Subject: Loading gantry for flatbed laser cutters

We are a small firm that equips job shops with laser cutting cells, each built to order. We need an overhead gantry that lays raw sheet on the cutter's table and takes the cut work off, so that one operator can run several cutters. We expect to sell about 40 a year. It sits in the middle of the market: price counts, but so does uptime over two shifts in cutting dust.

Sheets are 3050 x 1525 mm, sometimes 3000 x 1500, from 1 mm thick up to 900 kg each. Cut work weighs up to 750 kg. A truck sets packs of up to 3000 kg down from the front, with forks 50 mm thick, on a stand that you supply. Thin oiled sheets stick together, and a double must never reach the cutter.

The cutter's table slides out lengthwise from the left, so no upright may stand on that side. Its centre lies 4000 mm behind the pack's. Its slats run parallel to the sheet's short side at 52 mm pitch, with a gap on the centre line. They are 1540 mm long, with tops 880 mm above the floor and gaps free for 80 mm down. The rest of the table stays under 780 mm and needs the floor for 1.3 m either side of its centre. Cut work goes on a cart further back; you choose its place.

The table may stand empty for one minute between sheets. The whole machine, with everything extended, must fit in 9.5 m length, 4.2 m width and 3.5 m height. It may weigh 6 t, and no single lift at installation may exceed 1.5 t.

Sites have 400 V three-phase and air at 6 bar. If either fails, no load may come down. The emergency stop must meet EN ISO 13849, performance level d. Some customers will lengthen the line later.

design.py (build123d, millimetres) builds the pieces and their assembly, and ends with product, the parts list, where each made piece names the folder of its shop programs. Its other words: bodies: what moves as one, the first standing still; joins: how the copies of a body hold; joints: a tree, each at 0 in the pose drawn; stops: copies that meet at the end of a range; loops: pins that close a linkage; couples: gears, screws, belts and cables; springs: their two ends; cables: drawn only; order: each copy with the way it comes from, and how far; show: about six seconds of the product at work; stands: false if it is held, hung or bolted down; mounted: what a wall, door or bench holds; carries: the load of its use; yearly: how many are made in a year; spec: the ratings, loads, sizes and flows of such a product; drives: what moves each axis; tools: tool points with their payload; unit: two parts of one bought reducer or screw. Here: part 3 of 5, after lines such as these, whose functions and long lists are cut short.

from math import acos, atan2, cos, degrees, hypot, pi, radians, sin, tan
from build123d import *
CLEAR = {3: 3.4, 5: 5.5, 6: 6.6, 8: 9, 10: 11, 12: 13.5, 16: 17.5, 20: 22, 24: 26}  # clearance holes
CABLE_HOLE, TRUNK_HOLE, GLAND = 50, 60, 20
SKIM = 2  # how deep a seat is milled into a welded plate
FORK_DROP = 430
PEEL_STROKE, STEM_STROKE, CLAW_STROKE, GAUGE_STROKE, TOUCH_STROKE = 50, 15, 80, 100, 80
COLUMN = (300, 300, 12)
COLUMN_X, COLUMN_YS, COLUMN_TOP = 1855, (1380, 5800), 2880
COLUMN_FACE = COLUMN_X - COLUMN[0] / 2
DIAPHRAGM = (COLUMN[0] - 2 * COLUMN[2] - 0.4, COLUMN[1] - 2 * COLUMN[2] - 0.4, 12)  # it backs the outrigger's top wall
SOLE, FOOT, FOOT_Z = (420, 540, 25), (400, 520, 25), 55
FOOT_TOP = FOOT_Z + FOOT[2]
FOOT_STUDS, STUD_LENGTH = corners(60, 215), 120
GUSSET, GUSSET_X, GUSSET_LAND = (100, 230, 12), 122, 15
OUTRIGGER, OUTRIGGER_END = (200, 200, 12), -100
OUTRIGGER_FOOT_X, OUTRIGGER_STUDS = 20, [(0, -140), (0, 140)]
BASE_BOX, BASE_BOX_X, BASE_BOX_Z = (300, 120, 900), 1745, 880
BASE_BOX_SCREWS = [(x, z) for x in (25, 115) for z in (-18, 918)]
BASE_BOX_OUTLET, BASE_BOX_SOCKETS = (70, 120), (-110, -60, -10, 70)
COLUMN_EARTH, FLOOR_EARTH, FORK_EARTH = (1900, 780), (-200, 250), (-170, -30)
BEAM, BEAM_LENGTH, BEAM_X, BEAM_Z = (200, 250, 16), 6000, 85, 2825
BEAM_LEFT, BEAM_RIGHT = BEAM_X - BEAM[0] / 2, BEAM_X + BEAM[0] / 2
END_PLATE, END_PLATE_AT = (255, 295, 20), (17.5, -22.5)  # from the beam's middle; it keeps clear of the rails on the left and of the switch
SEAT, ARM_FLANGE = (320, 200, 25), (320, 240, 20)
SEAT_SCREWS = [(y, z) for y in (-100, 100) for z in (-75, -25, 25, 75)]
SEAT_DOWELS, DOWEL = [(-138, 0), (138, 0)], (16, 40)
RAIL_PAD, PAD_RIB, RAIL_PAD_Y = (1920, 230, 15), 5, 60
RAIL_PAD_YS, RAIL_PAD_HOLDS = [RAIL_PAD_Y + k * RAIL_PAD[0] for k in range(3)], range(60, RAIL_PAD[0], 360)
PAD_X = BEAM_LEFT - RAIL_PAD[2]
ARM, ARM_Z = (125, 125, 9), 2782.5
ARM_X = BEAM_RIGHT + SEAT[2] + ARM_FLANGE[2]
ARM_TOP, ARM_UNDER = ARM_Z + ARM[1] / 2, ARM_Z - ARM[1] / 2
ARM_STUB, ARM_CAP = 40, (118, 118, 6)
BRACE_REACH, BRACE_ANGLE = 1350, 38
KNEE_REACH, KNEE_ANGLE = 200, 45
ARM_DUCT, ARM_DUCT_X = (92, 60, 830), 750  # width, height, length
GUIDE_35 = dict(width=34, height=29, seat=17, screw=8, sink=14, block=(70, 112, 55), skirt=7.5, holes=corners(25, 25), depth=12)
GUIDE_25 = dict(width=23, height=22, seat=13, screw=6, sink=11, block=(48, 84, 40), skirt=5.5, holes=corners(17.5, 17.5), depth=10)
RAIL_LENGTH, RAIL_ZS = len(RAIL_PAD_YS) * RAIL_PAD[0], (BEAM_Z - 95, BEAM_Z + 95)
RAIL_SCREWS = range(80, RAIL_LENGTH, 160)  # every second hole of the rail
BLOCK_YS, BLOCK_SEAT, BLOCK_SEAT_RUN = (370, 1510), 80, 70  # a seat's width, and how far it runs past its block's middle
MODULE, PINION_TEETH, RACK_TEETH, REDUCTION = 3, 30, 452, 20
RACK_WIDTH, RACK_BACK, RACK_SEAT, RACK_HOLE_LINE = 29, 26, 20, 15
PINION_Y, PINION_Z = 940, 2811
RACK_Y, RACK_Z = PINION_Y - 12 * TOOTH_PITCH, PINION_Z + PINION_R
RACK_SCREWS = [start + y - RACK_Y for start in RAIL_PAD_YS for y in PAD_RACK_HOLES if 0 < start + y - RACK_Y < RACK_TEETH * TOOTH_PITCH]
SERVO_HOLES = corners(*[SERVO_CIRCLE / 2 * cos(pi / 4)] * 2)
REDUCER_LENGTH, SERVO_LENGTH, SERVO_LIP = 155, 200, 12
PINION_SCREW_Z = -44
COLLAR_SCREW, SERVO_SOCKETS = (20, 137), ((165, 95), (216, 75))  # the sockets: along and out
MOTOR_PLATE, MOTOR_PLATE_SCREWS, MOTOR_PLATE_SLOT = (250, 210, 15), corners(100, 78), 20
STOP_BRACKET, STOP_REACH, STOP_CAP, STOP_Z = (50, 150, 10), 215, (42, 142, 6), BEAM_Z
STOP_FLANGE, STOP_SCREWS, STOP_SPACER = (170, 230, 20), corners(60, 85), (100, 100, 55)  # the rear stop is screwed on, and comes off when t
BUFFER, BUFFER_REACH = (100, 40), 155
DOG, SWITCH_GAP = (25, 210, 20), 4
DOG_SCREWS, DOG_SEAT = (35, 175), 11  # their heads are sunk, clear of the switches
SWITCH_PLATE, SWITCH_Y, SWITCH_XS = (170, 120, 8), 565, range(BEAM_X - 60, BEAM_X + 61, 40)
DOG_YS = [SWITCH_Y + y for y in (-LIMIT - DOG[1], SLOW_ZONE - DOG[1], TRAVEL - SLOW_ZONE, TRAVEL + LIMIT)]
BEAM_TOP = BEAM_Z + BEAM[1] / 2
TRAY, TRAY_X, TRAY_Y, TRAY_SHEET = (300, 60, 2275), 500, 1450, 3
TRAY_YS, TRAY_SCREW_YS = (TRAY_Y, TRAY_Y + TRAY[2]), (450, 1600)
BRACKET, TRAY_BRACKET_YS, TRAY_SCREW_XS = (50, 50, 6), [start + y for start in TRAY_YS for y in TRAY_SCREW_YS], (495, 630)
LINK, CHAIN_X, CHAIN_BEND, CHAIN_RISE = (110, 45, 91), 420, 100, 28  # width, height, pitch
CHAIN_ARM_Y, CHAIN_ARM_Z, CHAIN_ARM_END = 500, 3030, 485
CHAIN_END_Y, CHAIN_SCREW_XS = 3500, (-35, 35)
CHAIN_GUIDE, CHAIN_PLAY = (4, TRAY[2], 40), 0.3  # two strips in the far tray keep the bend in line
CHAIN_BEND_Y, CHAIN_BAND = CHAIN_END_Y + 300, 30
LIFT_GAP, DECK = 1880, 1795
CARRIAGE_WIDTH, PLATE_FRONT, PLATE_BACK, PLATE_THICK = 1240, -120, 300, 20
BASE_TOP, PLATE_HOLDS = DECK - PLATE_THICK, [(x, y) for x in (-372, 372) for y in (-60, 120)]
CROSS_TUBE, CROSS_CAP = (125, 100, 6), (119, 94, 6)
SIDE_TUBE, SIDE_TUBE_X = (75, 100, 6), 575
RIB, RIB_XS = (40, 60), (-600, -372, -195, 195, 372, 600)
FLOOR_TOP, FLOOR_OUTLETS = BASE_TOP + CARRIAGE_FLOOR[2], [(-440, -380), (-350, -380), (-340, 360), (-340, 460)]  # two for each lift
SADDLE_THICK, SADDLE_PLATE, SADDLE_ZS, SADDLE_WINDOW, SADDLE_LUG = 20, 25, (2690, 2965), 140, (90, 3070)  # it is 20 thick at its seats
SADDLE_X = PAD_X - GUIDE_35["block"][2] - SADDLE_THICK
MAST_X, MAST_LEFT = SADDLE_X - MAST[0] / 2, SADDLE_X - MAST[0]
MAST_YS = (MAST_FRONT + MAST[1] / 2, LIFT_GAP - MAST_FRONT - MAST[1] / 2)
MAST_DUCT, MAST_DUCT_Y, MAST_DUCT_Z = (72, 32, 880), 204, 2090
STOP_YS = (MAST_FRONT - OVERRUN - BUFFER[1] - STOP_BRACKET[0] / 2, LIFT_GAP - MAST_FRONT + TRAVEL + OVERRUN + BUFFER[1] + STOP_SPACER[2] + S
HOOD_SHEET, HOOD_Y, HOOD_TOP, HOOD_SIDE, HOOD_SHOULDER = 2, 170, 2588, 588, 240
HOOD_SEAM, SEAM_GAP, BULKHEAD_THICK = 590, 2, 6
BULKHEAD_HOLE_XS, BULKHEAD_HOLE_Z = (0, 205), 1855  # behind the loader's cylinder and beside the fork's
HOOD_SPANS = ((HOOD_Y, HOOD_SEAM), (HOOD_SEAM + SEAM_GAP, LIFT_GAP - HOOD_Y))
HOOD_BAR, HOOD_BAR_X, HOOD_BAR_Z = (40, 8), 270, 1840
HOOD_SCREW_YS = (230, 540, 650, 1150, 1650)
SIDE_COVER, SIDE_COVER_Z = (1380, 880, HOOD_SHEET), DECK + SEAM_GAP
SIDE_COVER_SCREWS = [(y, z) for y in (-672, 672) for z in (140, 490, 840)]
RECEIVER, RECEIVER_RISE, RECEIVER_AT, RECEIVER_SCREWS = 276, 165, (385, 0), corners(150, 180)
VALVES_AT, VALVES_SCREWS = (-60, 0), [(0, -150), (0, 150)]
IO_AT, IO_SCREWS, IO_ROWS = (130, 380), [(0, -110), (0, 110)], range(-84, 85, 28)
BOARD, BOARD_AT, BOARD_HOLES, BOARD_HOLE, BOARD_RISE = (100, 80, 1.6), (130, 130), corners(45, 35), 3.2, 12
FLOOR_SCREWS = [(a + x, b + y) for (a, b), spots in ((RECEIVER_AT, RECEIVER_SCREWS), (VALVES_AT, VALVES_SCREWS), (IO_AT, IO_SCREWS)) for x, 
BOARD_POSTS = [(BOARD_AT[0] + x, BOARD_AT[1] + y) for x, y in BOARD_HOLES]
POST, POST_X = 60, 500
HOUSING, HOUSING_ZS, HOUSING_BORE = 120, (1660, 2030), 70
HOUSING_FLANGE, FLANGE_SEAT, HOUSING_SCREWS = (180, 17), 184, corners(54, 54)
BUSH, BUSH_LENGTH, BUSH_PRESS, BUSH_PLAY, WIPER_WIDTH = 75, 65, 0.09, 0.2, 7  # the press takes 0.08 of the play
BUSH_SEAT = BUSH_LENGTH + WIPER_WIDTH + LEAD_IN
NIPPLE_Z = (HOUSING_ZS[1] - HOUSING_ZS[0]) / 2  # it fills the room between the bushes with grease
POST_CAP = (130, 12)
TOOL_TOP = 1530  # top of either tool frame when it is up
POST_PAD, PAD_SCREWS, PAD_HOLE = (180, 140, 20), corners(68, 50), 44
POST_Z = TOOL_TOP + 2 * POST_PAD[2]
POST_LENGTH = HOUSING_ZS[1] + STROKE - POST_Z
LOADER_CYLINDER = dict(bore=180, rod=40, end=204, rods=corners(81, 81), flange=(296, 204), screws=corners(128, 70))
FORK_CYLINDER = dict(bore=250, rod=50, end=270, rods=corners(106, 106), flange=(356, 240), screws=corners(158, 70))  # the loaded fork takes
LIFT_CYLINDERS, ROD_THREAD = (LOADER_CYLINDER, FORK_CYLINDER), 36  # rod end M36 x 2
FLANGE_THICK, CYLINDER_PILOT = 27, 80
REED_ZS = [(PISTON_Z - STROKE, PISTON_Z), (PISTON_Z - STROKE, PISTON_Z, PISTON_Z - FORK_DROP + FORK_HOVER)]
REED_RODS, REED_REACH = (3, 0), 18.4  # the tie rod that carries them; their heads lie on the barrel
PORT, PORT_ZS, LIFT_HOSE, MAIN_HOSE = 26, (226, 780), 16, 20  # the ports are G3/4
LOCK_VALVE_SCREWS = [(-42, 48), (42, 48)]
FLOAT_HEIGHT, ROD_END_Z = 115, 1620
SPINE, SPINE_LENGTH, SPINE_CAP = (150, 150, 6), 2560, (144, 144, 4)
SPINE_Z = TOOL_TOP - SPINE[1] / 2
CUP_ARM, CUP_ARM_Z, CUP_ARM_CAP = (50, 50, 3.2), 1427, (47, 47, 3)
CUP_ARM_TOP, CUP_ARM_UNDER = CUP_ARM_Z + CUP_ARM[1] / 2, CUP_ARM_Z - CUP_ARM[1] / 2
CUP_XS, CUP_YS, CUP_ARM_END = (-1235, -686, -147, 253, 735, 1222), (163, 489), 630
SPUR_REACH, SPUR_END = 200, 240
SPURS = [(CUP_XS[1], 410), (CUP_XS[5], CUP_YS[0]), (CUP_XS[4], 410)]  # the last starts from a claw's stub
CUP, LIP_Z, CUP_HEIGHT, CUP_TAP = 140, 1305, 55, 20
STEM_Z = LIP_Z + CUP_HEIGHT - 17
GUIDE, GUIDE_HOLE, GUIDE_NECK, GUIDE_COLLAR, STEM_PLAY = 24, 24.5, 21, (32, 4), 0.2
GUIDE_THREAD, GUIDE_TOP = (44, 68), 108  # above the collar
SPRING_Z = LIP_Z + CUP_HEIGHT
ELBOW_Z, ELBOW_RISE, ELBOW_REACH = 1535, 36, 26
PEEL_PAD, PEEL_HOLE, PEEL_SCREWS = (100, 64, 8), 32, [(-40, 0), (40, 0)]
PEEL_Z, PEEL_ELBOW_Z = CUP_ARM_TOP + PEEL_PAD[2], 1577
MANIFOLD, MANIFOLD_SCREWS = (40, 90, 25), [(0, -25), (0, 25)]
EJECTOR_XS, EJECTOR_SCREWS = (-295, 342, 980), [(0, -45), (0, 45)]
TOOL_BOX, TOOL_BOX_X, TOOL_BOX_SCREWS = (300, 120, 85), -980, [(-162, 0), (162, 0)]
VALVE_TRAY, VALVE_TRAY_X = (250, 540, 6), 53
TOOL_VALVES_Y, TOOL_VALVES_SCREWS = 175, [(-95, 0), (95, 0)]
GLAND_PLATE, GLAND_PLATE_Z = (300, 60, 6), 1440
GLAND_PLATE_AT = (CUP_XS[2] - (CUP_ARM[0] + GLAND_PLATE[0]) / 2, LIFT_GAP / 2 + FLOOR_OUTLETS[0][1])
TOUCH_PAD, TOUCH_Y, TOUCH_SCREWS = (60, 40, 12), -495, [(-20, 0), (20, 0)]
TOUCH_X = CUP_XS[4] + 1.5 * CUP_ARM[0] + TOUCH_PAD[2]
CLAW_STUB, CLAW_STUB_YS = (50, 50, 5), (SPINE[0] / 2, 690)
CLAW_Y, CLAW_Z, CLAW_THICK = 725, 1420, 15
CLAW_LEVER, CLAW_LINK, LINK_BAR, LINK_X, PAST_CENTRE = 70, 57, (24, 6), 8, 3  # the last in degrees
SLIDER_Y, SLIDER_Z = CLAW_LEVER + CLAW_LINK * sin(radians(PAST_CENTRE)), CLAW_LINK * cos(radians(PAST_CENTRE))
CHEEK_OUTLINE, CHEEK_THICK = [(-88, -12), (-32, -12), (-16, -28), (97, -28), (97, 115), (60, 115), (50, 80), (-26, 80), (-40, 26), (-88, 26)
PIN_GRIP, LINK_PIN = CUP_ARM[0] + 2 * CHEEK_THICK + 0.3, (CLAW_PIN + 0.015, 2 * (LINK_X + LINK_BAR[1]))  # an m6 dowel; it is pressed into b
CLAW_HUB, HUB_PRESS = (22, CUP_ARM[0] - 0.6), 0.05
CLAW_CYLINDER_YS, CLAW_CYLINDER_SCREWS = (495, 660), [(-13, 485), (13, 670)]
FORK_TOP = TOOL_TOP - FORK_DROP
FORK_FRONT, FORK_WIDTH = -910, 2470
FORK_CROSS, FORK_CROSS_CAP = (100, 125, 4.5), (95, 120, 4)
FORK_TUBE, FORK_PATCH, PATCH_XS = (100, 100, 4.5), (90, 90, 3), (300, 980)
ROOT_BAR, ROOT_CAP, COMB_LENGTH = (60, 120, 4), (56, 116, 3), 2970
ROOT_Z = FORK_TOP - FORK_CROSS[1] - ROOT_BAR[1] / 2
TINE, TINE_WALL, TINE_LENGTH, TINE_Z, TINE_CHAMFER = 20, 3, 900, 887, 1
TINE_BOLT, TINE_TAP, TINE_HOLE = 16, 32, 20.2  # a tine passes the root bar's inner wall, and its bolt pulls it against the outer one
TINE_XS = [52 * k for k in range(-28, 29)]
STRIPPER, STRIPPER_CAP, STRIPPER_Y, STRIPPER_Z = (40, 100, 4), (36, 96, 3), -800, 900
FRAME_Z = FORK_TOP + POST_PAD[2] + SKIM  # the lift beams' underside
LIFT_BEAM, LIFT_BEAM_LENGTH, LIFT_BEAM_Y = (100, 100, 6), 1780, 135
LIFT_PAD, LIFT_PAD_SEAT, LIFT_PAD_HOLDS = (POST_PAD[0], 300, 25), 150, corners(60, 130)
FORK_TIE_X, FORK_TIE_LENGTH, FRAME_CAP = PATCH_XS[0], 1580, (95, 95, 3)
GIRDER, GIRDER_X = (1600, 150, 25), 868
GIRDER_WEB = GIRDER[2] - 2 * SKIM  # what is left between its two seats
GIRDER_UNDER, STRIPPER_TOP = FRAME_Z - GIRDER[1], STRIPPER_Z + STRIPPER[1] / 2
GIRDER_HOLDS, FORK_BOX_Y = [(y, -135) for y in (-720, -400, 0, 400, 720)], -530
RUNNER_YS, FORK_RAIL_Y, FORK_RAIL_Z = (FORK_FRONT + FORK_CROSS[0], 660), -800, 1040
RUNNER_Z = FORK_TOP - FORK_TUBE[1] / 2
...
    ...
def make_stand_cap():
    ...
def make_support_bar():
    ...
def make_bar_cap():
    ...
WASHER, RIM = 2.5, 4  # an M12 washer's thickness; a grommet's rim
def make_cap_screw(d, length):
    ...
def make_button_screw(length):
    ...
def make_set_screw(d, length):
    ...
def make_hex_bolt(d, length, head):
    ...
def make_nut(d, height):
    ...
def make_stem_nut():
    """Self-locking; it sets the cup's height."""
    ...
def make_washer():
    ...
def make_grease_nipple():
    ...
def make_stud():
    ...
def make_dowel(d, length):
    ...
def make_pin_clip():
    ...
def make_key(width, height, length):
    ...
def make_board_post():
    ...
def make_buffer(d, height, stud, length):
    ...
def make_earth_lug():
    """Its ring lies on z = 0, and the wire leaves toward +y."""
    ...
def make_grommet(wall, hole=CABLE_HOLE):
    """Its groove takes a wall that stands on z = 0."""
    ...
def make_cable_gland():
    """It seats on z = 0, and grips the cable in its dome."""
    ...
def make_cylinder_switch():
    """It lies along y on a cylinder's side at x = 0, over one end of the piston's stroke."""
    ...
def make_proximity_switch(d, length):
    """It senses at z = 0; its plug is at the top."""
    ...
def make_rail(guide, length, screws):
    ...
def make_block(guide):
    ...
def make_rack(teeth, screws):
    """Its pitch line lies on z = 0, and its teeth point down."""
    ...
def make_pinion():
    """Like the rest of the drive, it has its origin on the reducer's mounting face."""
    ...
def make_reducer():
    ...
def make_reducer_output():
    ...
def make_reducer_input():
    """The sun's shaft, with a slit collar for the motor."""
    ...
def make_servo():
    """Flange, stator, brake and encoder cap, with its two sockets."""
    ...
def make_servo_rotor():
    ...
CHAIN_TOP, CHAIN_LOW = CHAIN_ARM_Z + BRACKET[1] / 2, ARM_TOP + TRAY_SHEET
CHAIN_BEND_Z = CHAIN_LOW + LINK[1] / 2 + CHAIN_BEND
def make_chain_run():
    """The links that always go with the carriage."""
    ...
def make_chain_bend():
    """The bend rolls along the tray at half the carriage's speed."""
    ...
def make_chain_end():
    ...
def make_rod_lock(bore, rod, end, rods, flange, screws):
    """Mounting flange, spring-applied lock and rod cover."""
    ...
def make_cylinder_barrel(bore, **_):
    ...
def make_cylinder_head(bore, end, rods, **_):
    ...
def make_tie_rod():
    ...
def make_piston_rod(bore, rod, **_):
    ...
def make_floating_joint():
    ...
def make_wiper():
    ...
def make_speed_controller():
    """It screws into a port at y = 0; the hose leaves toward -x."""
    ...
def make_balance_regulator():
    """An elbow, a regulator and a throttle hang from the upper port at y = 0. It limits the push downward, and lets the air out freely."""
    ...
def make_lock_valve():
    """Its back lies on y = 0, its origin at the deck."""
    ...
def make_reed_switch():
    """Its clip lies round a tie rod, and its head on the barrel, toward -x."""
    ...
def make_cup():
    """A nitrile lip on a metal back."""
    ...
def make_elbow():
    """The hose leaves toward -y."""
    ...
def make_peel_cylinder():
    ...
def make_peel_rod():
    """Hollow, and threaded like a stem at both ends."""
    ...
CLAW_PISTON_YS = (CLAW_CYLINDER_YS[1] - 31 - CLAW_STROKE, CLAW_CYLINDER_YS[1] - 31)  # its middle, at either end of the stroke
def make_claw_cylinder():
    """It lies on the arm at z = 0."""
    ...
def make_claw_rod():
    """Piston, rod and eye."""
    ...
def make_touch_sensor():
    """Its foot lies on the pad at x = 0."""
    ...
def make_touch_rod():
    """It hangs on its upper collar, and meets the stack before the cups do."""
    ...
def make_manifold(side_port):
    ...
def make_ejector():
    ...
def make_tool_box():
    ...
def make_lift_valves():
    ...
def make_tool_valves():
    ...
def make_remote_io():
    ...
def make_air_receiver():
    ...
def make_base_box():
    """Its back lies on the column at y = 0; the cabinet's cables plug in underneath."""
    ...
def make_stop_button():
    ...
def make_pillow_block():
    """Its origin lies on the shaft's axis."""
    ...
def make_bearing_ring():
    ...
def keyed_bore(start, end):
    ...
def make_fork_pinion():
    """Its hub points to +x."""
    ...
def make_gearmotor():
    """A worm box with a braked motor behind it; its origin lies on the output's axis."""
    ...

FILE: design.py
def make_gearmotor_sleeve():
    with BuildPart() as sleeve:
        rounds("X", ORIGIN, 40, -56, 56)
        rounds("X", ORIGIN, 102, -15, 15)
        keyed_bore(-56, 56)
    return sleeve.part


def make_fanner():
    """Two magnet faces look toward -y from y = 0."""
    width, depth, height = FANNER
    with BuildPart() as fanner:
        plate((width, height, depth), "Y", 5, (0, height / 2))
        for side in (-1, 1):
            plate((80, 100, 5), "Y", 5, (side * 48, height / 2 - 4), mode=Mode.SUBTRACT)
        block((-85, 85), (depth, depth + 26), (0, 10))
        holes("Z", FANNER_SCREWS, CLEAR[8], 0, 10)
    return fanner.part


GAUGE_RODS = [(0, 18), (0, 94)]
GAUGE_BODY_SCREWS = [(GAUGE_TABLE_X - GAUGE_X + x, y) for x, y in GAUGE_TABLE_SCREWS]


def make_gauge_cylinder():
    """It stands on z = 0, and its rods leave at x = 0."""
    length, width, height = GAUGE_BODY
    with BuildPart() as body:
        plate((width, height, length), "X", 3, (0, height / 2))
        for z in (36, 76):
            block((0, length), (-width / 2, 3 - width / 2), (z - 2, z + 2), Mode.SUBTRACT)
        holes("X", GAUGE_RODS, 18.1, 0, length)
        holes("X", [(0, height / 2)], 16.1, 0, 30)
        holes("X", [(0, height / 2)], 32, 30, 45 + GAUGE_STROKE)
        holes("Z", GAUGE_BODY_SCREWS, 8, 0, 14)
    return body.part


def make_gauge_slide():
    _, width, height = GAUGE_BODY
    face = GAUGE_HEAD_X - GAUGE_X
    with BuildPart() as slide:
        plate((width - 4, height - 4, 14), "X", 3, (0, height / 2), face)
        rounds("X", GAUGE_RODS, 18, face, 235)
        rounds("X", [(0, height / 2)], 16, face, 45 + GAUGE_STROKE)
        rounds("X", [(0, height / 2)], 31.8, 30 + GAUGE_STROKE, 45 + GAUGE_STROKE)
        holes("X", GAUGE_HEAD_SCREWS, 8, face, face + 14)
    return slide.part


def make_probe():
    """Its nose screws through the jaw; its shoulder bears at z = 0. Its tip rests 13 over a sheet that the cups have drawn in, until air lays it on."""
    with BuildPart() as probe:
        turned([(0, -14), (5, -14), (5, -10), (PROBE / 2, -10), (PROBE / 2, 0), (13, 0), (13, 110), (6, 110), (6, 122), (0, 122)])
    return probe.part


# ---------------------------------------------------------------- places

UP = {"+Z": Rot(0, 0, 0), "-Z": Rot(180, 0, 0), "+X": Rot(0, 90, 0), "-X": Rot(0, -90, 0), "+Y": Rot(-90, 0, 0), "-Y": Rot(90, 0, 0)}  # where a piece's z points
ABOUT = Rot(0, 0, 180)
SIDES = (-1, 1)


def pattern(axis, spots, level, up=None):
    """Places on a plane square to an axis."""
    point = {"X": lambda u, v: (level, u, v), "Y": lambda u, v: (u, level, v), "Z": lambda u, v: (u, v, level)}[axis]
    return [Pos(*point(u, v)) * UP[up or "+Z"] for u, v in spots]


def within(frames, *places):
    """Each of these places in each of these frames."""
    return [frame * place for frame in frames for place in places]


def at(places, piece):
    return [place * piece for place in places]


COLUMNS = [Pos(COLUMN_X, y, 0) for y in COLUMN_YS]
BENTS = [Pos(0, y, 0) for y in COLUMN_YS]
STUDS = within(BENTS, *[Pos(COLUMN_X + x, y, 0) for x, y in FOOT_STUDS], *[Pos(OUTRIGGER_FOOT_X + x, y, 0) for x, y in OUTRIGGER_STUDS])
STOPS = [Pos(BEAM_LEFT, STOP_YS[0], STOP_Z), Pos(BEAM_LEFT - STOP_FLANGE[2], STOP_YS[1], STOP_Z) * UP["-Z"]]
TRAVEL_BLOCKS = [Pos(PAD_X, y, z) * UP["-X"] for z in RAIL_ZS for y in BLOCK_YS]
TRAVEL_RAILS = [Pos(PAD_X, RAIL_PAD_Y, z) * UP["-X"] for z in RAIL_ZS]
SWITCH_PLATE_Z = CHAIN_ARM_Z - BRACKET[1] / 2 - SWITCH_PLATE[2]
TRAVEL_SWITCHES = [Pos(x, SWITCH_Y, BEAM_TOP + DOG[2] + SWITCH_GAP) for x in SWITCH_XS]
MOUNT = Pos(SADDLE_X - MOTOR_PLATE[2], PINION_Y, PINION_Z) * Location(Plane.YZ)
DRIVE = Pos(SADDLE_X - MOTOR_PLATE[2], PINION_Y, PINION_Z) * UP["-X"]
SERVO = DRIVE * Pos(0, 0, REDUCER_LENGTH)
FLOOR = Pos(0, LIFT_GAP / 2, FLOOR_TOP)
LIFTS = [Pos(0, 0, 0), Pos(0, LIFT_GAP, 0) * ABOUT]
TOOLS = [LIFTS[0], Pos(0, 0, -FORK_DROP) * LIFTS[1]]
CYLINDERS = within(LIFTS, Pos(0, 0, DECK))
PORT_FACES = [frame * Pos(0, -size["end"] / 2, 0) for frame, size in zip(CYLINDERS, LIFT_CYLINDERS)]
REEDS = [[frame * Pos(*size["rods"][k], z) * Rot(0, 0, degrees(atan2(*size["rods"][k][::-1]))) for z in zs] for frame, size, k, zs in zip(CYLINDERS, LIFT_CYLINDERS, REED_RODS, REED_ZS)]
HOUSINGS = within(LIFTS, *[Pos(side * POST_X, 0, 0) for side in SIDES])
HOUSING_ENDS = within(HOUSINGS, Pos(0, 0, HOUSING_ZS[0]) * UP["-Z"], Pos(0, 0, HOUSING_ZS[1]))
POSTS = within(TOOLS, *[Pos(side * POST_X, 0, 0) for side in SIDES])
PAD_XS = (-POST_X, POST_X, 0)
OUTWARD = {-1: ABOUT, 1: Rot(0, 0, 0)}
CLAW_ARM_SITES = [(CUP_XS[k], side) for k in (1, 4) for side in SIDES]
CLAW_SITES = [(x + (CUP_ARM[0] if x > 0 else -CUP_ARM[0]), side) for x, side in CLAW_ARM_SITES]
PEEL_SITE = (CUP_XS[5], 1)
PLAIN_SITES = [(x, side) for x in CUP_XS for side in SIDES if (x, side) != PEEL_SITE]
CLAWS = [Pos(x, 0, 0) * OUTWARD[side] for x, side in CLAW_SITES]
CLAW_LINKS = within(CLAWS, Pos(0, CLAW_Y + CLAW_LEVER, CLAW_Z) * Rot(-PAST_CENTRE, 0, 0))
PIVOT_PINS = within(CLAWS, Pos(-CUP_ARM[0] / 2 - CHEEK_THICK, CLAW_Y, CLAW_Z) * UP["+X"])
SLIDER_PINS = within(CLAW_LINKS, Pos(-CUP_ARM[0] / 2 - CHEEK_THICK, 0, CLAW_LINK) * UP["+X"])
CLAW_SWITCHES = within(CLAWS, *[Pos(22, y, CLAW_Z + SLIDER_Z + z) for y, z in zip(CLAW_PISTON_YS, (-6, 6))])
TOUCH = Pos(TOUCH_X, TOUCH_Y, CUP_ARM_Z)
PLAIN_ARMS = [Pos(x, 0, CUP_ARM_Z) * OUTWARD[side] for x, side in PLAIN_SITES]
PEEL = Pos(PEEL_SITE[0], CUP_YS[1], 0)
PEEL_SWITCHES = within([PEEL], *[Pos(-32, y, PEEL_Z + 22.5 + z) * ABOUT * UP["-Y"] for y, z in ((-20, 0), (-12, PEEL_STROKE))])
CUP_SITES = [(x, side * y) for x in CUP_XS for side in SIDES for y in CUP_YS if (x, side, y) != (*PEEL_SITE, CUP_YS[1])] + [(x + SPUR_REACH, y) for x, y in SPURS]
CUPS = [Pos(x, y, 0) * OUTWARD[1 if y > 0 else -1] for x, y in CUP_SITES]
MANIFOLDS = [Pos(x, 0, TOOL_TOP) for x in CUP_XS]
SPURRED = [x for x, _ in SPURS]
EJECTORS = [Pos(x, 0, TOOL_TOP) for x in EJECTOR_XS]
TOOL_VALVES = Pos(VALVE_TRAY_X, TOOL_VALVES_Y, TOOL_TOP - SPINE[1])
FORK = Pos(0, LIFT_GAP, 0)
BANKS = [FORK, FORK * ABOUT]
GUIDES = within(BANKS, *[Pos(side * GIRDER_X, 0, 0) for side in SIDES])  # each bank, seen from either girder
FORK_CROSSES = within(BANKS, Pos(0, FORK_FRONT + FORK_CROSS[0] / 2, FORK_TOP - FORK_CROSS[1] / 2))
ROOT_BARS = within(BANKS, Pos(0, FORK_FRONT + ROOT_BAR[0] / 2, ROOT_Z))
STRIPPERS = within(BANKS, Pos(0, STRIPPER_Y, STRIPPER_Z))
LIFT_BEAMS = within(BANKS, Pos(0, -LIFT_BEAM_Y, FRAME_Z + LIFT_BEAM[1] / 2))
FORK_TIES = within([FORK], *[Pos(side * FORK_TIE_X, 0, FRAME_Z - FORK_TUBE[1] / 2) for side in SIDES])
FORK_RAILS = within(GUIDES, Pos(FORK_PAD_X, FORK_RAIL_Y, FORK_RAIL_Z) * UP["-X"])
FORK_BLOCKS = within(GUIDES, *[Pos(FORK_PAD_X, y, FORK_RAIL_Z) * UP["-X"] for y in FORK_BLOCK_YS])
FORK_RACKS = within(GUIDES, Pos(FORK_PAD_X, FORK_RACK_Y, FORK_RACK_Z) * UP["-Z"])
STOP_BLOCKS = within(GUIDES, Pos((GIRDER[2] + STOP_BLOCK[0]) / 2, STOP_BLOCK_Y, GIRDER_UNDER + STOP_BLOCK[1] / 2))
FORK_SWITCHES = within(GUIDES[::2], *[Pos(RUNNER_X, y, FORK_TOP + FORK_DOG[2] + SWITCH_GAP) for y in FORK_SWITCH_YS])
SHAFTS = within(BANKS, Pos(0, SHAFT_Y, SHAFT_Z))
BEARINGS = within(GUIDES, Pos(BEARING_X, SHAFT_Y, SHAFT_Z) * ABOUT)
FORK_PINIONS = within(GUIDES, Pos(FORK_PINION_X, SHAFT_Y, SHAFT_Z))
FORK_BOX = FORK * Pos(-FORK_TIE_X, FORK_BOX_Y, FRAME_Z) * Rot(0, 0, 90)
KEY_Z = SHAFT / 2 - KEYWAY_DEPTH
STAND_ROWS = [Pos(0, y, 0) for y in STAND_YS]
END_TIES = [Pos(side * LEG_X, sum(STAND_YS) / 2, STAND_TOP - END_TIE[1] / 2) for side in SIDES]
BARS = [Pos(x, BAR_Y + BAR_CAP[2], STAND_TOP + BAR_TAB[2] + BAR[1] / 2) for x in BAR_XS]
TABS = [Pos(x, y, STAND_TOP) * OUTWARD[side] for x, side in zip(BAR_XS, TAB_SIDES) for y in TAB_YS]
FANNERS = [Pos(x, STAND_BACK, STAND_TOP + FANNER_SEAT[1]) for x in FANNER_XS]
GAUGE = Pos(GAUGE_X, GAUGE_Y, GAUGE_Z)
GAUGE_SWITCHES = within([GAUGE], *[Pos(37.5 + x, 3 - GAUGE_BODY[1] / 2, z) * Rot(0, 0, -90) for x, z in ((0, 36), (GAUGE_STROKE, 76))])
JAW_X = GAUGE_HEAD_X - GAUGE_BACK[2]
BOX = Pos(BASE_BOX_X, COLUMN_YS[0] + COLUMN[1] / 2, BASE_BOX_Z)
EARTHS = [Pos(COLUMN_EARTH[0], COLUMN_YS[0] + COLUMN[1] / 2, COLUMN_EARTH[1]) * UP["+Y"] * ABOUT, FLOOR * Pos(*FLOOR_EARTH), SHAFTS[0] * Pos(*FORK_EARTH, -GEAR_RISE)]
BULKHEAD_YS = (HOOD_Y, LIFT_GAP - HOOD_Y - BULKHEAD_THICK)
HOOD_SCREWS = [*pattern("Z", [(HOOD_BAR_X, y) for y in HOOD_SCREW_YS], HOOD_TOP + HOOD_SHEET), *pattern("X", [(y, HOOD_BAR_Z) for y in HOOD_SCREW_YS], HOOD_SIDE + HOOD_SHEET, "+X")]


def ends(length):
    """Both ends of a tube along x."""
    return [OUTWARD[side] * Pos(length / 2, 0, 0) for side in SIDES]


def leaning(reach, angle):
    return Pos(COLUMN_FACE - reach, 0, ARM_UNDER) * Rot(0, angle, 0) * Pos(0, 0, ARM[1] / 2)


if __name__ == "__main__":
    m6x16, m8x20, m8x30 = make_cap_screw(6, 16), make_cap_screw(8, 20), make_cap_screw(8, 30)
    button = make_button_screw(10)
    assembly = Compound(children=[
        *at(COLUMNS, make_sole_plate()),  # Sole plate
        *at(within(BENTS, Pos(OUTRIGGER_FOOT_X, 0, 0)), make_outrigger_sole()),  # Outrigger sole
        *at(within(STUDS, Pos(0, 0, STUD_LENGTH + 1)), make_stud()),  # Anchor stud
        *at(within(STUDS, Pos(0, 0, FOOT_Z - 21.5)), make_nut(24, 21.5)),  # Levelling nut

        *at(within(STUDS, Pos(0, 0, FOOT_TOP)), make_nut(24, 21.5)),  # Anchor nut
        *at(within(COLUMNS, Pos(0, 0, FOOT_Z)), make_column_foot()),  # Column foot
        *at(within(COLUMNS, Pos(0, 0, FOOT_TOP)), make_column()),  # Column
        *at(within(COLUMNS, Pos(0, 0, COLUMN_TOP)), make_column_cap()),  # Column cap
        *at(within(COLUMNS, Pos(0, 0, FOOT_TOP + OUTRIGGER[1] - DIAPHRAGM[2])), make_column_diaphragm()),  # Column diaphragm
        *at(within(COLUMNS, *[OUTWARD[a] * Pos(b * GUSSET_X, COLUMN[1] / 2, FOOT_TOP) for a in SIDES for b in SIDES]), make_foot_gusset()),  # Foot gusset
        *at(within(BENTS, Pos(OUTRIGGER_END, 0, FOOT_TOP + OUTRIGGER[1] / 2)), make_outrigger()),  # Outrigger
        *at(within(BENTS, Pos(OUTRIGGER_END, 0, FOOT_TOP + OUTRIGGER[1] / 2) * UP["-X"]), make_outrigger_cap()),  # Outrigger cap
        *at(within(BENTS, Pos(OUTRIGGER_FOOT_X, 0, FOOT_Z)), make_outrigger_foot()),  # Outrigger foot
        *at(within(BENTS, Pos(ARM_X, 0, ARM_Z)), make_arm()),  # Arm
        *at(within(BENTS, Pos(BEAM_RIGHT + SEAT[2], 0, BEAM_Z)), make_arm_flange()),  # Arm flange
        *at(within(BENTS, leaning(BRACE_REACH, BRACE_ANGLE)), make_brace()),  # Brace
        *at(within(BENTS, leaning(KNEE_REACH, KNEE_ANGLE)), make_knee()),  # Knee
        *at(within(COLUMNS, Pos(COLUMN[0] / 2, 0, ARM_Z)), make_arm_stub()),  # Arm stub
        *at(within(COLUMNS, Pos(COLUMN[0] / 2 + ARM_STUB, 0, ARM_Z) * UP["+X"]), make_arm_cap()),  # Arm cap
        Pos(ARM_DUCT_X, COLUMN_YS[0], ARM_TOP) * make_arm_duct(),  # Arm duct-1
        *at([BOX * Pos(BASE_BOX_OUTLET[0], 0, BASE_BOX_OUTLET[1]) * UP["-Y"], Pos(COLUMN_FACE, COLUMN_YS[0], ARM_Z) * UP["+X"]], make_grommet(COLUMN[2], TRUNK_HOLE)),  # Column grommet
        BOX * make_base_box(),  # Base box-1
        *at(within([BOX], *pattern("Y", BASE_BOX_SCREWS, 2, "+Y")), make_cap_screw(8, 16)),  # Base box screw
        BOX * Pos(0, BASE_BOX[1], BASE_BOX[2] / 2) * UP["+Y"] * make_stop_button(),  # Stop button-1
        Pos(BEAM_X, 0, BEAM_Z) * make_beam(),  # Beam-1
        *at([Pos(BEAM_X, y, BEAM_Z) for y in (-END_PLATE[2], BEAM_LENGTH)], make_end_plate()),  # End plate
        *at(within(BENTS, Pos(BEAM_RIGHT, 0, BEAM_Z)), make_beam_seat()),  # Beam seat
        *at(within(BENTS, *pattern("X", [(y, BEAM_Z + z) for y, z in SEAT_SCREWS], ARM_X, "+X")), make_cap_screw(20, 40)),  # Beam screw
        *at(within(BENTS, *pattern("X", [(y, BEAM_Z + z) for y, z in SEAT_DOWELS], ARM_X, "-X")), make_dowel(*DOWEL)),  # Beam dowel
        *at([Pos(PAD_X, y, BEAM_Z) for y in RAIL_PAD_YS], make_rail_pad()),  # Rail pad
        *at(STOPS, make_stop_bracket()),  # Stop bracket
        *at(within(STOPS, Pos(-STOP_REACH - STOP_CAP[2], 0, 0)), make_stop_cap()),  # Stop cap
        STOPS[1] * make_stop_flange(),  # Stop flange-1
        STOPS[1] * Pos(-BUFFER_REACH, STOP_BRACKET[0] / 2, 0) * make_stop_spacer(),  # Stop spacer-1
        *at(within([STOPS[1]], *pattern("X", STOP_SCREWS, 0, "-X")), make_cap_screw(16, 35)),  # Stop screw
        *at([frame * Pos(-BUFFER_REACH, STOP_BRACKET[0] / 2 + gap, 0) * UP["+Y"] for frame, gap in zip(STOPS, (0, STOP_SPACER[2]))], make_buffer(*BUFFER, 12, 20)),  # Travel buffer
        *at([Pos(x, y, BEAM_TOP) for x, y in zip(SWITCH_XS, DOG_YS)], make_switch_dog()),  # Switch dog
        *at([Pos(x, start + y, BEAM_TOP + DOG_SEAT) for x, start in zip(SWITCH_XS, DOG_YS) for y in DOG_SCREWS], m8x20),  # Dog screw
        *at(TRAVEL_RAILS, make_rail(GUIDE_35, RAIL_LENGTH, RAIL_SCREWS)),  # Travel rail
        *at(within(TRAVEL_RAILS, *[Pos(0, y, GUIDE_35["seat"]) for y in RAIL_SCREWS]), m8x30),  # Travel rail screw
        Pos(PAD_X, RACK_Y, RACK_Z) * make_rack(RACK_TEETH, RACK_SCREWS),  # Rack-1
        *at(pattern("X", [(RACK_Y + y, RACK_Z + RACK_HOLE_LINE) for y in RACK_SCREWS], PAD_X - RACK_SEAT, "-X"), m8x30),  # Rack screw
        *at([Pos(BEAM_RIGHT, y, ARM_TOP - BRACKET[1] / 2) for y in TRAY_BRACKET_YS], make_tray_bracket()),  # Tray bracket
        *at([Pos(TRAY_X, y, ARM_TOP) for y in TRAY_YS], make_chain_tray()),  # Chain tray
        *at([Pos(CHAIN_X + side * ((LINK[0] + CHAIN_GUIDE[0]) / 2 + CHAIN_PLAY), TRAY_YS[1], CHAIN_LOW) for side in SIDES], make_chain_guide()),  # Chain guide
        *at(pattern("Z", [(x, y) for y in TRAY_BRACKET_YS for x in TRAY_SCREW_XS], CHAIN_LOW), button),  # Tray screw
        Pos(CHAIN_X, CHAIN_END_Y, CHAIN_LOW) * make_chain_end(),  # Energy chain end-1
        Pos(CHAIN_X, CHAIN_ARM_Y, CHAIN_TOP) * make_chain_run(),  # Energy chain-1
        Pos(CHAIN_X, CHAIN_BEND_Y, CHAIN_BEND_Z) * make_chain_bend(),  # Energy chain bend-1
        *at([Pos(CHAIN_X + x, y, z + 5) for y, z in ((CHAIN_END_Y, CHAIN_LOW), (CHAIN_ARM_Y, CHAIN_TOP)) for x in CHAIN_SCREW_XS], m6x16),  # Energy chain screw
        *at([Pos(CHAIN_X + x, CHAIN_END_Y, ARM_TOP) * UP["-Z"] for x in CHAIN_SCREW_XS], make_nut(6, 5.2)),  # Energy chain nut
        *at(TRAVEL_BLOCKS, make_block(GUIDE_35)),  # Travel block
        *at(within(TRAVEL_BLOCKS, *pattern("Z", GUIDE_35["holes"], GUIDE_35["block"][2] + SADDLE_THICK)), m8x30),  # Travel block screw
        *at(within(LIFTS, Pos(0, PLATE_BACK - CROSS_TUBE[0] / 2, BASE_TOP - CROSS_TUBE[1] / 2)), make_cross_tube()),  # Cross tube
        *at(within(LIFTS, *[Pos(0, PLATE_BACK - CROSS_TUBE[0] / 2, BASE_TOP - CROSS_TUBE[1] / 2) * OUTWARD[side] * Pos(CARRIAGE_WIDTH / 2, 0, 0) for side in SIDES]), make_cross_cap()),  # Cross cap
        *at([Pos(side * SIDE_TUBE_X, PLATE_BACK, BASE_TOP - SIDE_TUBE[1] / 2) for side in SIDES], make_side_tube()),  # Side tube
        LIFTS[0] * Pos(0, 0, BASE_TOP) * make_cross_plate(),  # Cross plate-1
        LIFTS[1] * Pos(0, 0, BASE_TOP) * make_rear_cross_plate(),  # Rear cross plate-1
        *at(within(LIFTS, *[Pos(x, PLATE_FRONT, BASE_TOP - RIB[1] / 2) for x in RIB_XS]), make_rib()),  # Rib
        Pos(0, LIFT_GAP / 2, BASE_TOP) * make_carriage_floor(),  # Carriage floor-1
        Pos(MAST_X, MAST_YS[0], DECK) * make_front_mast(),  # Front mast-1
        Pos(MAST_X, MAST_YS[1], DECK) * make_rear_mast(),  # Rear mast-1
        *at([Pos(MAST_X, y, SADDLE_ZS[1]) for y in MAST_YS], make_mast_cap()),  # Mast cap
        Pos(MAST_LEFT, MAST_DUCT_Y, MAST_DUCT_Z) * make_mast_duct(),  # Mast duct-1
        Pos(SADDLE_X, PINION_Y, PINION_Z) * make_saddle(),  # Saddle-1
        Pos(SADDLE_X + SADDLE_PLATE, CHAIN_ARM_Y, CHAIN_ARM_Z) * make_chain_arm(),  # Chain arm-1
        Pos(BEAM_X, SWITCH_Y, SWITCH_PLATE_Z) * make_switch_plate(),  # Switch plate-1
        Pos(SADDLE_X, BULKHEAD_YS[0], DECK) * make_bulkhead(),  # Bulkhead-1
        Pos(SADDLE_X, BULKHEAD_YS[1], DECK) * make_rear_bulkhead(),  # Rear bulkhead-1
        *at([Pos(x, y, BULKHEAD_HOLE_Z) * UP["+Y"] for x, y in zip(BULKHEAD_HOLE_XS, BULKHEAD_YS)], make_grommet(BULKHEAD_THICK)),  # Grommet
        *at([*within([FLOOR], *pattern("Z", FLOOR_OUTLETS, 0)), *[Pos(x, GLAND_PLATE_AT[1], GLAND_PLATE_Z + GLAND_PLATE[2]) for x, _ in FLOOR_OUTLETS[:2]]], make_cable_gland()),  # Cable gland
        *at(EARTHS, make_earth_lug()),  # Earth lug
        *at(within(EARTHS, Pos(0, 0, 1)), make_cap_screw(6, 8)),  # Earth screw
        *at([Pos(HOOD_BAR_X, HOOD_Y + BULKHEAD_THICK, HOOD_TOP), Pos(HOOD_SIDE, HOOD_Y + BULKHEAD_THICK, HOOD_BAR_Z) * UP["+X"]], make_hood_bar()),  # Hood bar
        Pos(0, HOOD_SPANS[0][0], DECK) * make_front_hood(),  # Front hood-1
        Pos(0, HOOD_SPANS[1][0], DECK) * make_rear_hood(),  # Rear hood-1
        *at(HOOD_SCREWS, button),  # Hood screw
        Pos(MAST_LEFT - HOOD_SHEET, LIFT_GAP / 2, SIDE_COVER_Z) * make_side_cover(),  # Side cover-1
        *at(pattern("X", [(LIFT_GAP / 2 + y, SIDE_COVER_Z + z) for y, z in SIDE_COVER_SCREWS], MAST_LEFT - HOOD_SHEET, "-X"), button),  # Side cover screw
        MOUNT * make_motor_plate(),  # Motor plate-1
        *at(within([MOUNT], *pattern("Z", MOTOR_PLATE_SCREWS, 0, "-Z")), make_washer()),  # Motor plate washer
        *at(within([MOUNT], *pattern("Z", MOTOR_PLATE_SCREWS, -WASHER, "-Z")), make_cap_screw(12, 35)),  # Motor plate screw
        DRIVE * make_reducer(),  # Reducer-1
        DRIVE * make_reducer_output(),  # Reducer output-1
        DRIVE * make_reducer_input(),  # Reducer input-1
        DRIVE * pattern("Y", [COLLAR_SCREW], 8, "+Y")[0] * make_cap_screw(6, 25),  # Collar screw-1
        *at(within([MOUNT], *pattern("Z", SERVO_HOLES, MOTOR_PLATE[2])), m8x30),  # Reducer screw
        DRIVE * Pos(11, 0, -58) * UP["+X"] * make_key(10, 8, 45),  # Pinion key-1
        DRIVE * make_pinion(),  # Pinion-1
        DRIVE * Pos(29, 0, PINION_SCREW_Z) * UP["+X"] * make_set_screw(8, 10),  # Pinion screw-1
        SERVO * make_servo(),  # Travel motor-1
        SERVO * make_servo_rotor(),  # Travel rotor-1
        *at(within([SERVO], *pattern("Z", SERVO_HOLES, SERVO_LIP)), make_cap_screw(8, 25)),  # Travel motor screw
        *at(TRAVEL_SWITCHES, make_proximity_switch(18, 70)),  # Travel switch
        *at(pattern("Z", [(x, SWITCH_Y) for x in SWITCH_XS], SWITCH_PLATE_Z + SWITCH_PLATE[2]), make_nut(18, 4)),  # Travel switch nut
        FLOOR * Pos(*RECEIVER_AT) * make_air_receiver(),  # Air receiver-1
        FLOOR * Pos(*VALVES_AT) * make_lift_valves(),  # Lift valves-1
        FLOOR * Pos(*IO_AT) * make_remote_io(),  # Remote IO-1
        *at(within([FLOOR], *pattern("Z", FLOOR_SCREWS, 6)), make_cap_screw(6, 12)),  # Floor screw
        *at(within([FLOOR], *pattern("Z", BOARD_POSTS, 0)), make_board_post()),  # Board post
        FLOOR * Pos(*BOARD_AT, BOARD_RISE) * make_valve_board(),  # Valve board-1
        *at(within([FLOOR], *pattern("Z", BOARD_POSTS, BOARD_RISE + BOARD[2])), make_cap_screw(3, 8)),  # Board screw
        *at(within(HOUSINGS, Pos(0, 0, HOUSING_ZS[0])), make_guide_housing()),  # Guide housing
        *at(within(HOUSINGS, Pos(0, 0, DECK - SKIM)), make_housing_flange()),  # Housing flange
        *at(within(HOUSINGS, Pos(0, HOUSING / 2, HOUSING_ZS[0] + NIPPLE_Z) * UP["+Y"]), make_grease_nipple()),  # Grease nipple
        *at(within(HOUSINGS, *pattern("Z", HOUSING_SCREWS, DECK - SKIM + HOUSING_FLANGE[1])), make_cap_screw(10, 30)),  # Housing screw
        *at(within(HOUSING_ENDS, Pos(0, 0, -BUSH_SEAT)), make_guide_bush()),  # Guide bush
        *at(within(HOUSING_ENDS, Pos(0, 0, BUSH_LENGTH - BUSH_SEAT)), make_wiper()),  # Wiper
        CYLINDERS[0] * make_rod_lock(**LOADER_CYLINDER),  # Loader rod lock-1
        CYLINDERS[0] * make_cylinder_barrel(**LOADER_CYLINDER),  # Loader barrel-1
        CYLINDERS[0] * make_cylinder_head(**LOADER_CYLINDER),  # Loader cylinder head-1
        *at(within([CYLINDERS[0]], *pattern("Z", LOADER_CYLINDER["rods"], 0)), make_tie_rod()),  # Loader tie rod
        TOOLS[0] * Pos(0, 0, DECK) * make_piston_rod(**LOADER_CYLINDER),  # Loader piston rod-1
        CYLINDERS[1] * make_rod_lock(**FORK_CYLINDER),  # Fork rod lock-1
        CYLINDERS[1] * make_cylinder_barrel(**FORK_CYLINDER),  # Fork barrel-1
        CYLINDERS[1] * make_cylinder_head(**FORK_CYLINDER),  # Fork cylinder head-1
        *at(within([CYLINDERS[1]], *pattern("Z", FORK_CYLINDER["rods"], 0)), make_tie_rod()),  # Fork tie rod
        TOOLS[1] * Pos(0, 0, DECK) * make_piston_rod(**FORK_CYLINDER),  # Fork piston rod-1
        *at(REEDS[0] + REEDS[1], make_reed_switch()),  # Reed switch
        *at([frame * place for frame, size in zip(CYLINDERS, LIFT_CYLINDERS) for place in pattern("Z", size["screws"], FLANGE_THICK)], make_cap_screw(16, 45)),  # Cylinder screw
        *at(within(PORT_FACES, Pos(0, 0, PORT_ZS[0])), make_speed_controller()),  # Speed controller
        *at(within(PORT_FACES, Pos(0, 0, PORT_ZS[1])), make_balance_regulator()),  # Balance regulator
        *at(PORT_FACES, make_lock_valve()),  # Lock valve
        *at(within(PORT_FACES, *pattern("Y", LOCK_VALVE_SCREWS, -8, "-Y")), make_cap_screw(6, 20)),  # Lock valve screw
        *at(within(TOOLS, Pos(0, 0, TOOL_TOP + POST_PAD[2] + FLOAT_HEIGHT)), make_nut(36, 18)),  # Rod nut
        *at(within(TOOLS, Pos(0, 0, TOOL_TOP + POST_PAD[2])), make_floating_joint()),  # Floating joint
        *at([Pos(x, 0, TOOL_TOP) for x in PAD_XS], make_post_pad()),  # Post pad
        *at(within(TOOLS, *[Pos(x + u, v, POST_Z + (SKIM if x else 0)) for x in PAD_XS for u, v in PAD_SCREWS]), make_cap_screw(12, 35)),  # Pad screw
        *at(within(POSTS, Pos(0, 0, TOOL_TOP + POST_PAD[2])), make_post_foot()),  # Post foot
        *at(within(POSTS, Pos(0, 0, POST_Z + SKIM)), make_post_boss()),  # Post boss
        *at(within(POSTS, Pos(0, 0, POST_Z)), make_guide_post()),  # Guide post
        *at(within(POSTS, Pos(0, 0, TOOL_TOP + POST_PAD[2]) * UP["-Z"]), make_hex_bolt(20, 45, 12.5)),  # Post bolt
        *at(within(POSTS, Pos(0, 0, POST_Z + POST_LENGTH)), make_post_cap()),  # Post cap
        *at(within(POSTS, Pos(0, 0, POST_Z + POST_LENGTH + POST_CAP[1])), make_hex_bolt(20, 45, 12.5)),  # Cap bolt
        Pos(0, 0, SPINE_Z) * make_spine(),  # Spine-1
        *at([OUTWARD[side] * Pos(SPINE_LENGTH / 2, 0, SPINE_Z) for side in SIDES], make_spine_cap()),  # Spine cap
        *at(PLAIN_ARMS, make_cup_arm()),  # Cup arm
        Pos(PEEL_SITE[0], 0, CUP_ARM_Z) * make_peel_arm(),  # Peel arm-1
        *at(within(CLAWS, Pos(0, 0, CUP_ARM_Z)), make_claw_stub()),  # Claw stub
        *at([Pos(x, y, CUP_ARM_Z) for x, y in SPURS[:2]], make_cup_spur()),  # Cup spur
        Pos(*SPURS[2], CUP_ARM_Z) * make_short_spur(),  # Short spur-1
        *at([*within([*PLAIN_ARMS, Pos(PEEL_SITE[0], 0, CUP_ARM_Z)], Pos(0, CUP_ARM_END, 0) * UP["+Y"]), *[Pos(x + SPUR_END, y, CUP_ARM_Z) * UP["+X"] for x, y in SPURS],
             *within(CLAWS, Pos(0, CLAW_STUB_YS[1], CUP_ARM_Z) * UP["+Y"])], make_cup_arm_cap()),  # Cup arm cap
        Pos(VALVE_TRAY_X, 0, TOOL_TOP - SPINE[1] - VALVE_TRAY[2]) * make_valve_tray(),  # Valve tray-1
        Pos(*GLAND_PLATE_AT, GLAND_PLATE_Z) * make_gland_plate(),  # Gland plate-1
        TOUCH * Pos(-TOUCH_PAD[2], 0, 0) * make_sensor_pad(),  # Sensor pad-1
        TOUCH * make_touch_sensor(),  # Touch sensor-1
        TOUCH * make_touch_rod(),  # Touch rod-1
        *at(within([TOUCH], *pattern("X", TOUCH_SCREWS, 6, "+X")), make_cap_screw(5, 16)),  # Touch sensor screw
        *at(within([*CUPS, PEEL], Pos(0, 0, LIP_Z)), make_cup()),  # Suction cup
        *at(within(CUPS, Pos(0, 0, STEM_Z)), make_cup_stem()),  # Cup stem
        *at(within(CUPS, Pos(0, 0, SPRING_Z)), make_cup_spring()),  # Cup spring
        *at(within(CUPS, Pos(0, 0, CUP_ARM_UNDER)), make_stem_guide()),  # Stem guide
        *at(within(CUPS, Pos(0, 0, CUP_ARM_TOP)), make_nut(GUIDE, 12)),  # Guide nut
        *at(within(CUPS, Pos(0, 0, CUP_ARM_UNDER + GUIDE_TOP)), make_stem_nut()),  # Stem nut
        *at([*within(CUPS, Pos(0, 0, ELBOW_Z)), PEEL * Pos(0, 0, PEEL_ELBOW_Z)], make_elbow()),  # Elbow
        PEEL * Pos(0, 0, CUP_ARM_TOP) * make_peel_pad(),  # Peel pad-1
        PEEL * Pos(0, 0, PEEL_Z) * make_peel_cylinder(),  # Peel cylinder-1
        PEEL * Pos(0, 0, PEEL_Z) * make_peel_rod(),  # Peel rod-1
        *at(PEEL_SWITCHES, make_cylinder_switch()),  # Peel switch
        *at(within([PEEL], *pattern("Z", PEEL_SCREWS, PEEL_Z + 10)), m6x16),  # Peel screw
        *at(within(CLAWS, *[Pos(side * (CUP_ARM[0] + CHEEK_THICK) / 2, CLAW_Y, CLAW_Z) for side in SIDES]), make_claw_cheek()),  # Claw cheek
        *at(within(CLAWS, Pos(0, CLAW_Y, CLAW_Z)), make_claw()),  # Claw
        *at(within(CLAWS, Pos(-CLAW_HUB[1] / 2, CLAW_Y, CLAW_Z) * UP["+X"]), make_claw_hub()),  # Claw hub
        *at(within(CLAW_LINKS, *[Pos(side * (LINK_X + LINK_BAR[1] / 2), 0, 0) for side in SIDES]), make_claw_link()),  # Claw link
        *at(PIVOT_PINS + SLIDER_PINS, make_claw_pin()),  # Claw pin
        *at(within(CLAW_LINKS, Pos(-LINK_PIN[1] / 2, 0, 0) * UP["+X"]), make_dowel(*LINK_PIN)),  # Link pin
        *at(within(PIVOT_PINS + SLIDER_PINS, Pos(0, 0, PIN_GRIP)), make_pin_clip()),  # Pin clip
        *at(within(CLAWS, Pos(0, 0, CUP_ARM_TOP)), make_claw_cylinder()),  # Claw cylinder
        *at(within(CLAWS, Pos(0, 0, CUP_ARM_TOP)), make_claw_rod()),  # Claw rod
        *at(CLAW_SWITCHES, make_cylinder_switch()),  # Claw switch
        *at(within(CLAWS, *pattern("Z", CLAW_CYLINDER_SCREWS, CUP_ARM_TOP + 5)), make_cap_screw(5, 10)),  # Claw cylinder screw
        *at([Pos(x, 0, TOOL_TOP) for x in CUP_XS if x not in SPURRED], make_manifold(False)),  # Vacuum manifold
        *at([Pos(x, 0, TOOL_TOP) for x in SPURRED], make_manifold(True)),  # Spur manifold
        *at(within(MANIFOLDS, *pattern("Z", MANIFOLD_SCREWS, MANIFOLD[2])), make_cap_screw(6, 35)),  # Manifold screw
        *at(EJECTORS, make_ejector()),  # Ejector
        *at([Pos(TOOL_BOX_X, 0, TOOL_TOP), FORK_BOX], make_tool_box()),  # Terminal box
        TOOL_VALVES * Rot(0, 0, 90) * make_tool_valves(),  # Tool valves-1
        *at([*within(EJECTORS, *pattern("Z", EJECTOR_SCREWS, 6)), *within([Pos(TOOL_BOX_X, 0, TOOL_TOP)], *pattern("Z", TOOL_BOX_SCREWS, 6)),
             *within([TOOL_VALVES], *pattern("Z", TOOL_VALVES_SCREWS, 6)), *within([FORK_BOX], *pattern("Z", TOOL_BOX_SCREWS, 6))], make_cap_screw(6, 12)),  # Fitting screw
        *at(LIFT_BEAMS, make_lift_beam()),  # Lift beam
        *at(within([TOOLS[1]], *[Pos(x, 0, TOOL_TOP + POST_PAD[2] + SKIM - LIFT_PAD[2]) for x in PAD_XS]), make_lift_pad()),  # Lift pad
        *at(FORK_TIES, make_fork_tie()),  # Fork tie

        *at(within(LIFT_BEAMS, *ends(LIFT_BEAM_LENGTH)) + within(within(FORK_TIES, Rot(0, 0, 90)), *ends(FORK_TIE_LENGTH)), make_frame_cap()),  # Frame cap
        *at(within(GUIDES[:2], Pos(0, 0, FRAME_Z)), make_girder()),  # Girder
        *at(STRIPPERS, make_stripper_tube()),  # Stripper tube
        *at(within(STRIPPERS, *ends(COMB_LENGTH)), make_stripper_cap()),  # Stripper cap
        *at(STOP_BLOCKS, make_stop_block()),  # Stop block
        *at(within(STOP_BLOCKS, *pattern("X", [(y, 0) for y in STOP_BLOCK_SCREWS], -STOP_BLOCK[0] / 2 - GIRDER[2], "-X")), make_cap_screw(8, 40)),  # Stop block screw
        *at(within(GUIDES[::2], Pos(0, 0, FRAME_Z)), make_fork_switch_plate()),  # Fork switch plate
        *at(within(BEARINGS, Pos(0, 0, FRAME_Z - SHAFT_Z)), make_bearing_pad()),  # Bearing pad
        *at(within(SHAFTS, Pos(0, 0, -GEAR_RISE - GEAR_SEAT[2])), make_gearmotor_seat()),  # Gearmotor seat
        *at(FORK_CROSSES, make_fork_cross()),  # Fork cross
        *at(within(FORK_CROSSES, *ends(FORK_WIDTH)), make_fork_cross_cap()),  # Fork cross cap
        *at(within(BANKS, *pattern("Y", [(side * x, RUNNER_Z) for side in SIDES for x in PATCH_XS], FORK_FRONT, "-Y")), make_fork_patch()),  # Fork patch
        *at(within(GUIDES, Pos(RUNNER_X, RUNNER_YS[0], RUNNER_Z)), make_fork_runner()),  # Fork runner
        *at(within(GUIDES, Pos(FORK_PAD_X, FORK_RAIL_Y, FORK_PAD_Z)), make_fork_rail_pad()),  # Fork rail pad
        *at(within(GUIDES, Pos(RUNNER_X + FORK_TUBE[0] / 2 - SKIM - END_STOP[0], RUNNER_YS[1], GIRDER_UNDER)), make_end_stop()),  # End stop
        *at(within(GUIDES[::2], *[Pos(RUNNER_X, y, FORK_TOP) for y in FORK_DOG_YS]), make_fork_dog()),  # Fork dog
        *at(ROOT_BARS, make_root_bar()),  # Root bar
        *at(within(ROOT_BARS, *ends(COMB_LENGTH)), make_root_cap()),  # Root cap
        *at(within(BANKS, *pattern("Y", [(x, TINE_Z) for x in TINE_XS], FORK_FRONT + ROOT_BAR[2], "+Y")), make_tine()),  # Tine
        *at(within(BANKS, *pattern("Y", [(x, TINE_Z) for x in TINE_XS], FORK_FRONT, "-Y")), make_hex_bolt(TINE_BOLT, 30, 10)),  # Tine bolt
        *at(FORK_RAILS, make_rail(GUIDE_25, FORK_PAD[0], FORK_RAIL_SCREWS)),  # Fork rail
        *at(within(FORK_RAILS, *[Pos(0, y, GUIDE_25["seat"]) for y in FORK_RAIL_SCREWS]), make_cap_screw(6, 22)),  # Fork rail screw
        *at(FORK_BLOCKS, make_block(GUIDE_25)),  # Fork block
        *at(within(FORK_BLOCKS, *pattern("Z", GUIDE_25["holes"], GUIDE_25["block"][2] + GIRDER_WEB)), make_cap_screw(6, 30)),  # Fork block screw
        *at(FORK_RACKS, make_rack(FORK_RACK_TEETH, FORK_RACK_SCREWS)),  # Fork rack
        *at(within(FORK_RACKS, *pattern("X", [(y, RACK_HOLE_LINE) for y in FORK_RACK_SCREWS], -RACK_SEAT, "-X")), m8x30),  # Fork rack screw
        *at([*within(BANKS, *pattern("Y", [(x, BUMPER_Z) for x in BUMPER_XS], STRIPPER_Y - STRIPPER[0] / 2, "-Y")), *within(STOP_BLOCKS, UP["+Y"])], make_buffer(*BUMPER, 6, 10)),  # Fork bumper
        *at(FORK_SWITCHES, make_proximity_switch(18, 70)),  # Fork switch
        *at(within(GUIDES[::2], *pattern("Z", [(RUNNER_X, y) for y in FORK_SWITCH_YS], FRAME_Z + FORK_SWITCH_PLATE[2])), make_nut(18, 4)),  # Fork switch nut
        *at(SHAFTS, make_cross_shaft()),  # Cross shaft
        *at(BEARINGS, make_pillow_block()),  # Pillow block
        *at(BEARINGS, make_bearing_ring()),  # Bearing ring
        *at(within(BEARINGS, Pos(RING_SCREW_X, 0, SHAFT / 2 + 6)), make_set_screw(6, 6)),  # Ring screw
        *at(within(BEARINGS, *pattern("Z", BEARING_SCREWS, BEARING_FOOT - BEARING_RISE)), make_cap_screw(10, 25)),  # Pillow block screw
        *at(within(SHAFTS, *[Pos(x, 0, KEY_Z) for x in KEY_XS]), make_key(*KEY)),  # Shaft key
        *at(FORK_PINIONS, make_fork_pinion()),  # Fork pinion
        *at(within(FORK_PINIONS, Pos(HUB_SCREW_X, 0, KEY_Z + KEY[1] + 10)), make_set_screw(8, 10)),  # Fork pinion screw
        *at(SHAFTS, make_gearmotor()),  # Fork gearmotor
        *at(SHAFTS, make_gearmotor_sleeve()),  # Gearmotor sleeve
        *at(within(SHAFTS, *pattern("Z", GEAR_SCREWS, GEAR_FOOT - GEAR_RISE)), m8x20),  # Gearmotor screw
        *at(within(STAND_ROWS, *[Pos(x, 0, 0) for x in (-LEG_X, LEG_X, MID_LEG_X)]), make_stand_foot()),  # Stand foot
        *at(within(STAND_ROWS, *[Pos(side * LEG_X, 0, STAND_FOOT[2]) for side in SIDES]), make_stand_leg()),  # Stand leg
        *at(within(STAND_ROWS, Pos(MID_LEG_X, 0, STAND_FOOT[2])), make_leg_stub()),  # Leg stub
        *at(within(STAND_ROWS, Pos(MID_LEG_X, 0, LOW_RAIL_Z + STAND_HALF)), make_mid_leg()),  # Mid leg
        *at(within(STAND_ROWS, Pos(STAND_HALF - LEG_X, 0, LOW_RAIL_Z)), make_low_rail()),  # Low rail
        *at(within(STAND_ROWS, Pos(MID_LEG_X + STAND_HALF, 0, MID_RAIL_Z)), make_mid_rail()),  # Mid rail
        Pos(0, STAND_YS[0], TOP_RAIL_Z) * make_front_rail(),  # Front rail-1
        Pos(0, STAND_YS[1], TOP_RAIL_Z) * make_back_rail(),  # Back rail-1
        *at([*within(STAND_ROWS, *[OUTWARD[side] * Pos(STAND_LENGTH / 2, 0, TOP_RAIL_Z) * UP["+X"] for side in SIDES]),
             *[Pos(STUB_POST_X, GAUGE_Y, STUB_POST_TOP + z) for z in (0, STAND_CAP[2] + POST_HEAD)]], make_stand_cap()),  # Stand cap
        *at([Pos(x, STAND_YS[0] + STAND_HALF, z) for xs, z in ((TOP_TIE_XS[1:-1], TOP_RAIL_Z), (LOW_TIE_XS, LOW_TIE_Z)) for x in xs], make_stand_tie()),  # Stand tie
        *at(END_TIES, make_end_tie()),  # End tie
        *at(within(END_TIES, *[turn * Pos(0, -TIE_LENGTH / 2, -END_TIE[1] / 2) for turn in (UP["+Z"], ABOUT)]), make_stand_gusset()),  # Stand gusset
        Pos(TOP_TIE_XS[0] + STAND_HALF, INNER_RAIL_YS[0], TOP_RAIL_Z) * make_long_inner_rail(),  # Long inner rail-1
        Pos(TOP_TIE_XS[1] + STAND_HALF, INNER_RAIL_YS[1], TOP_RAIL_Z) * make_middle_inner_rail(),  # Middle inner rail-1
        Pos(TOP_TIE_XS[2] + STAND_HALF, INNER_RAIL_YS[2], TOP_RAIL_Z) * make_short_inner_rail(),  # Short inner rail-1
        *at(BARS, make_support_bar()),  # Support bar
        *at(within(BARS, Pos(0, -BAR_CAP[2], 0), Pos(0, BAR_LENGTH, 0)), make_bar_cap()),  # Bar cap
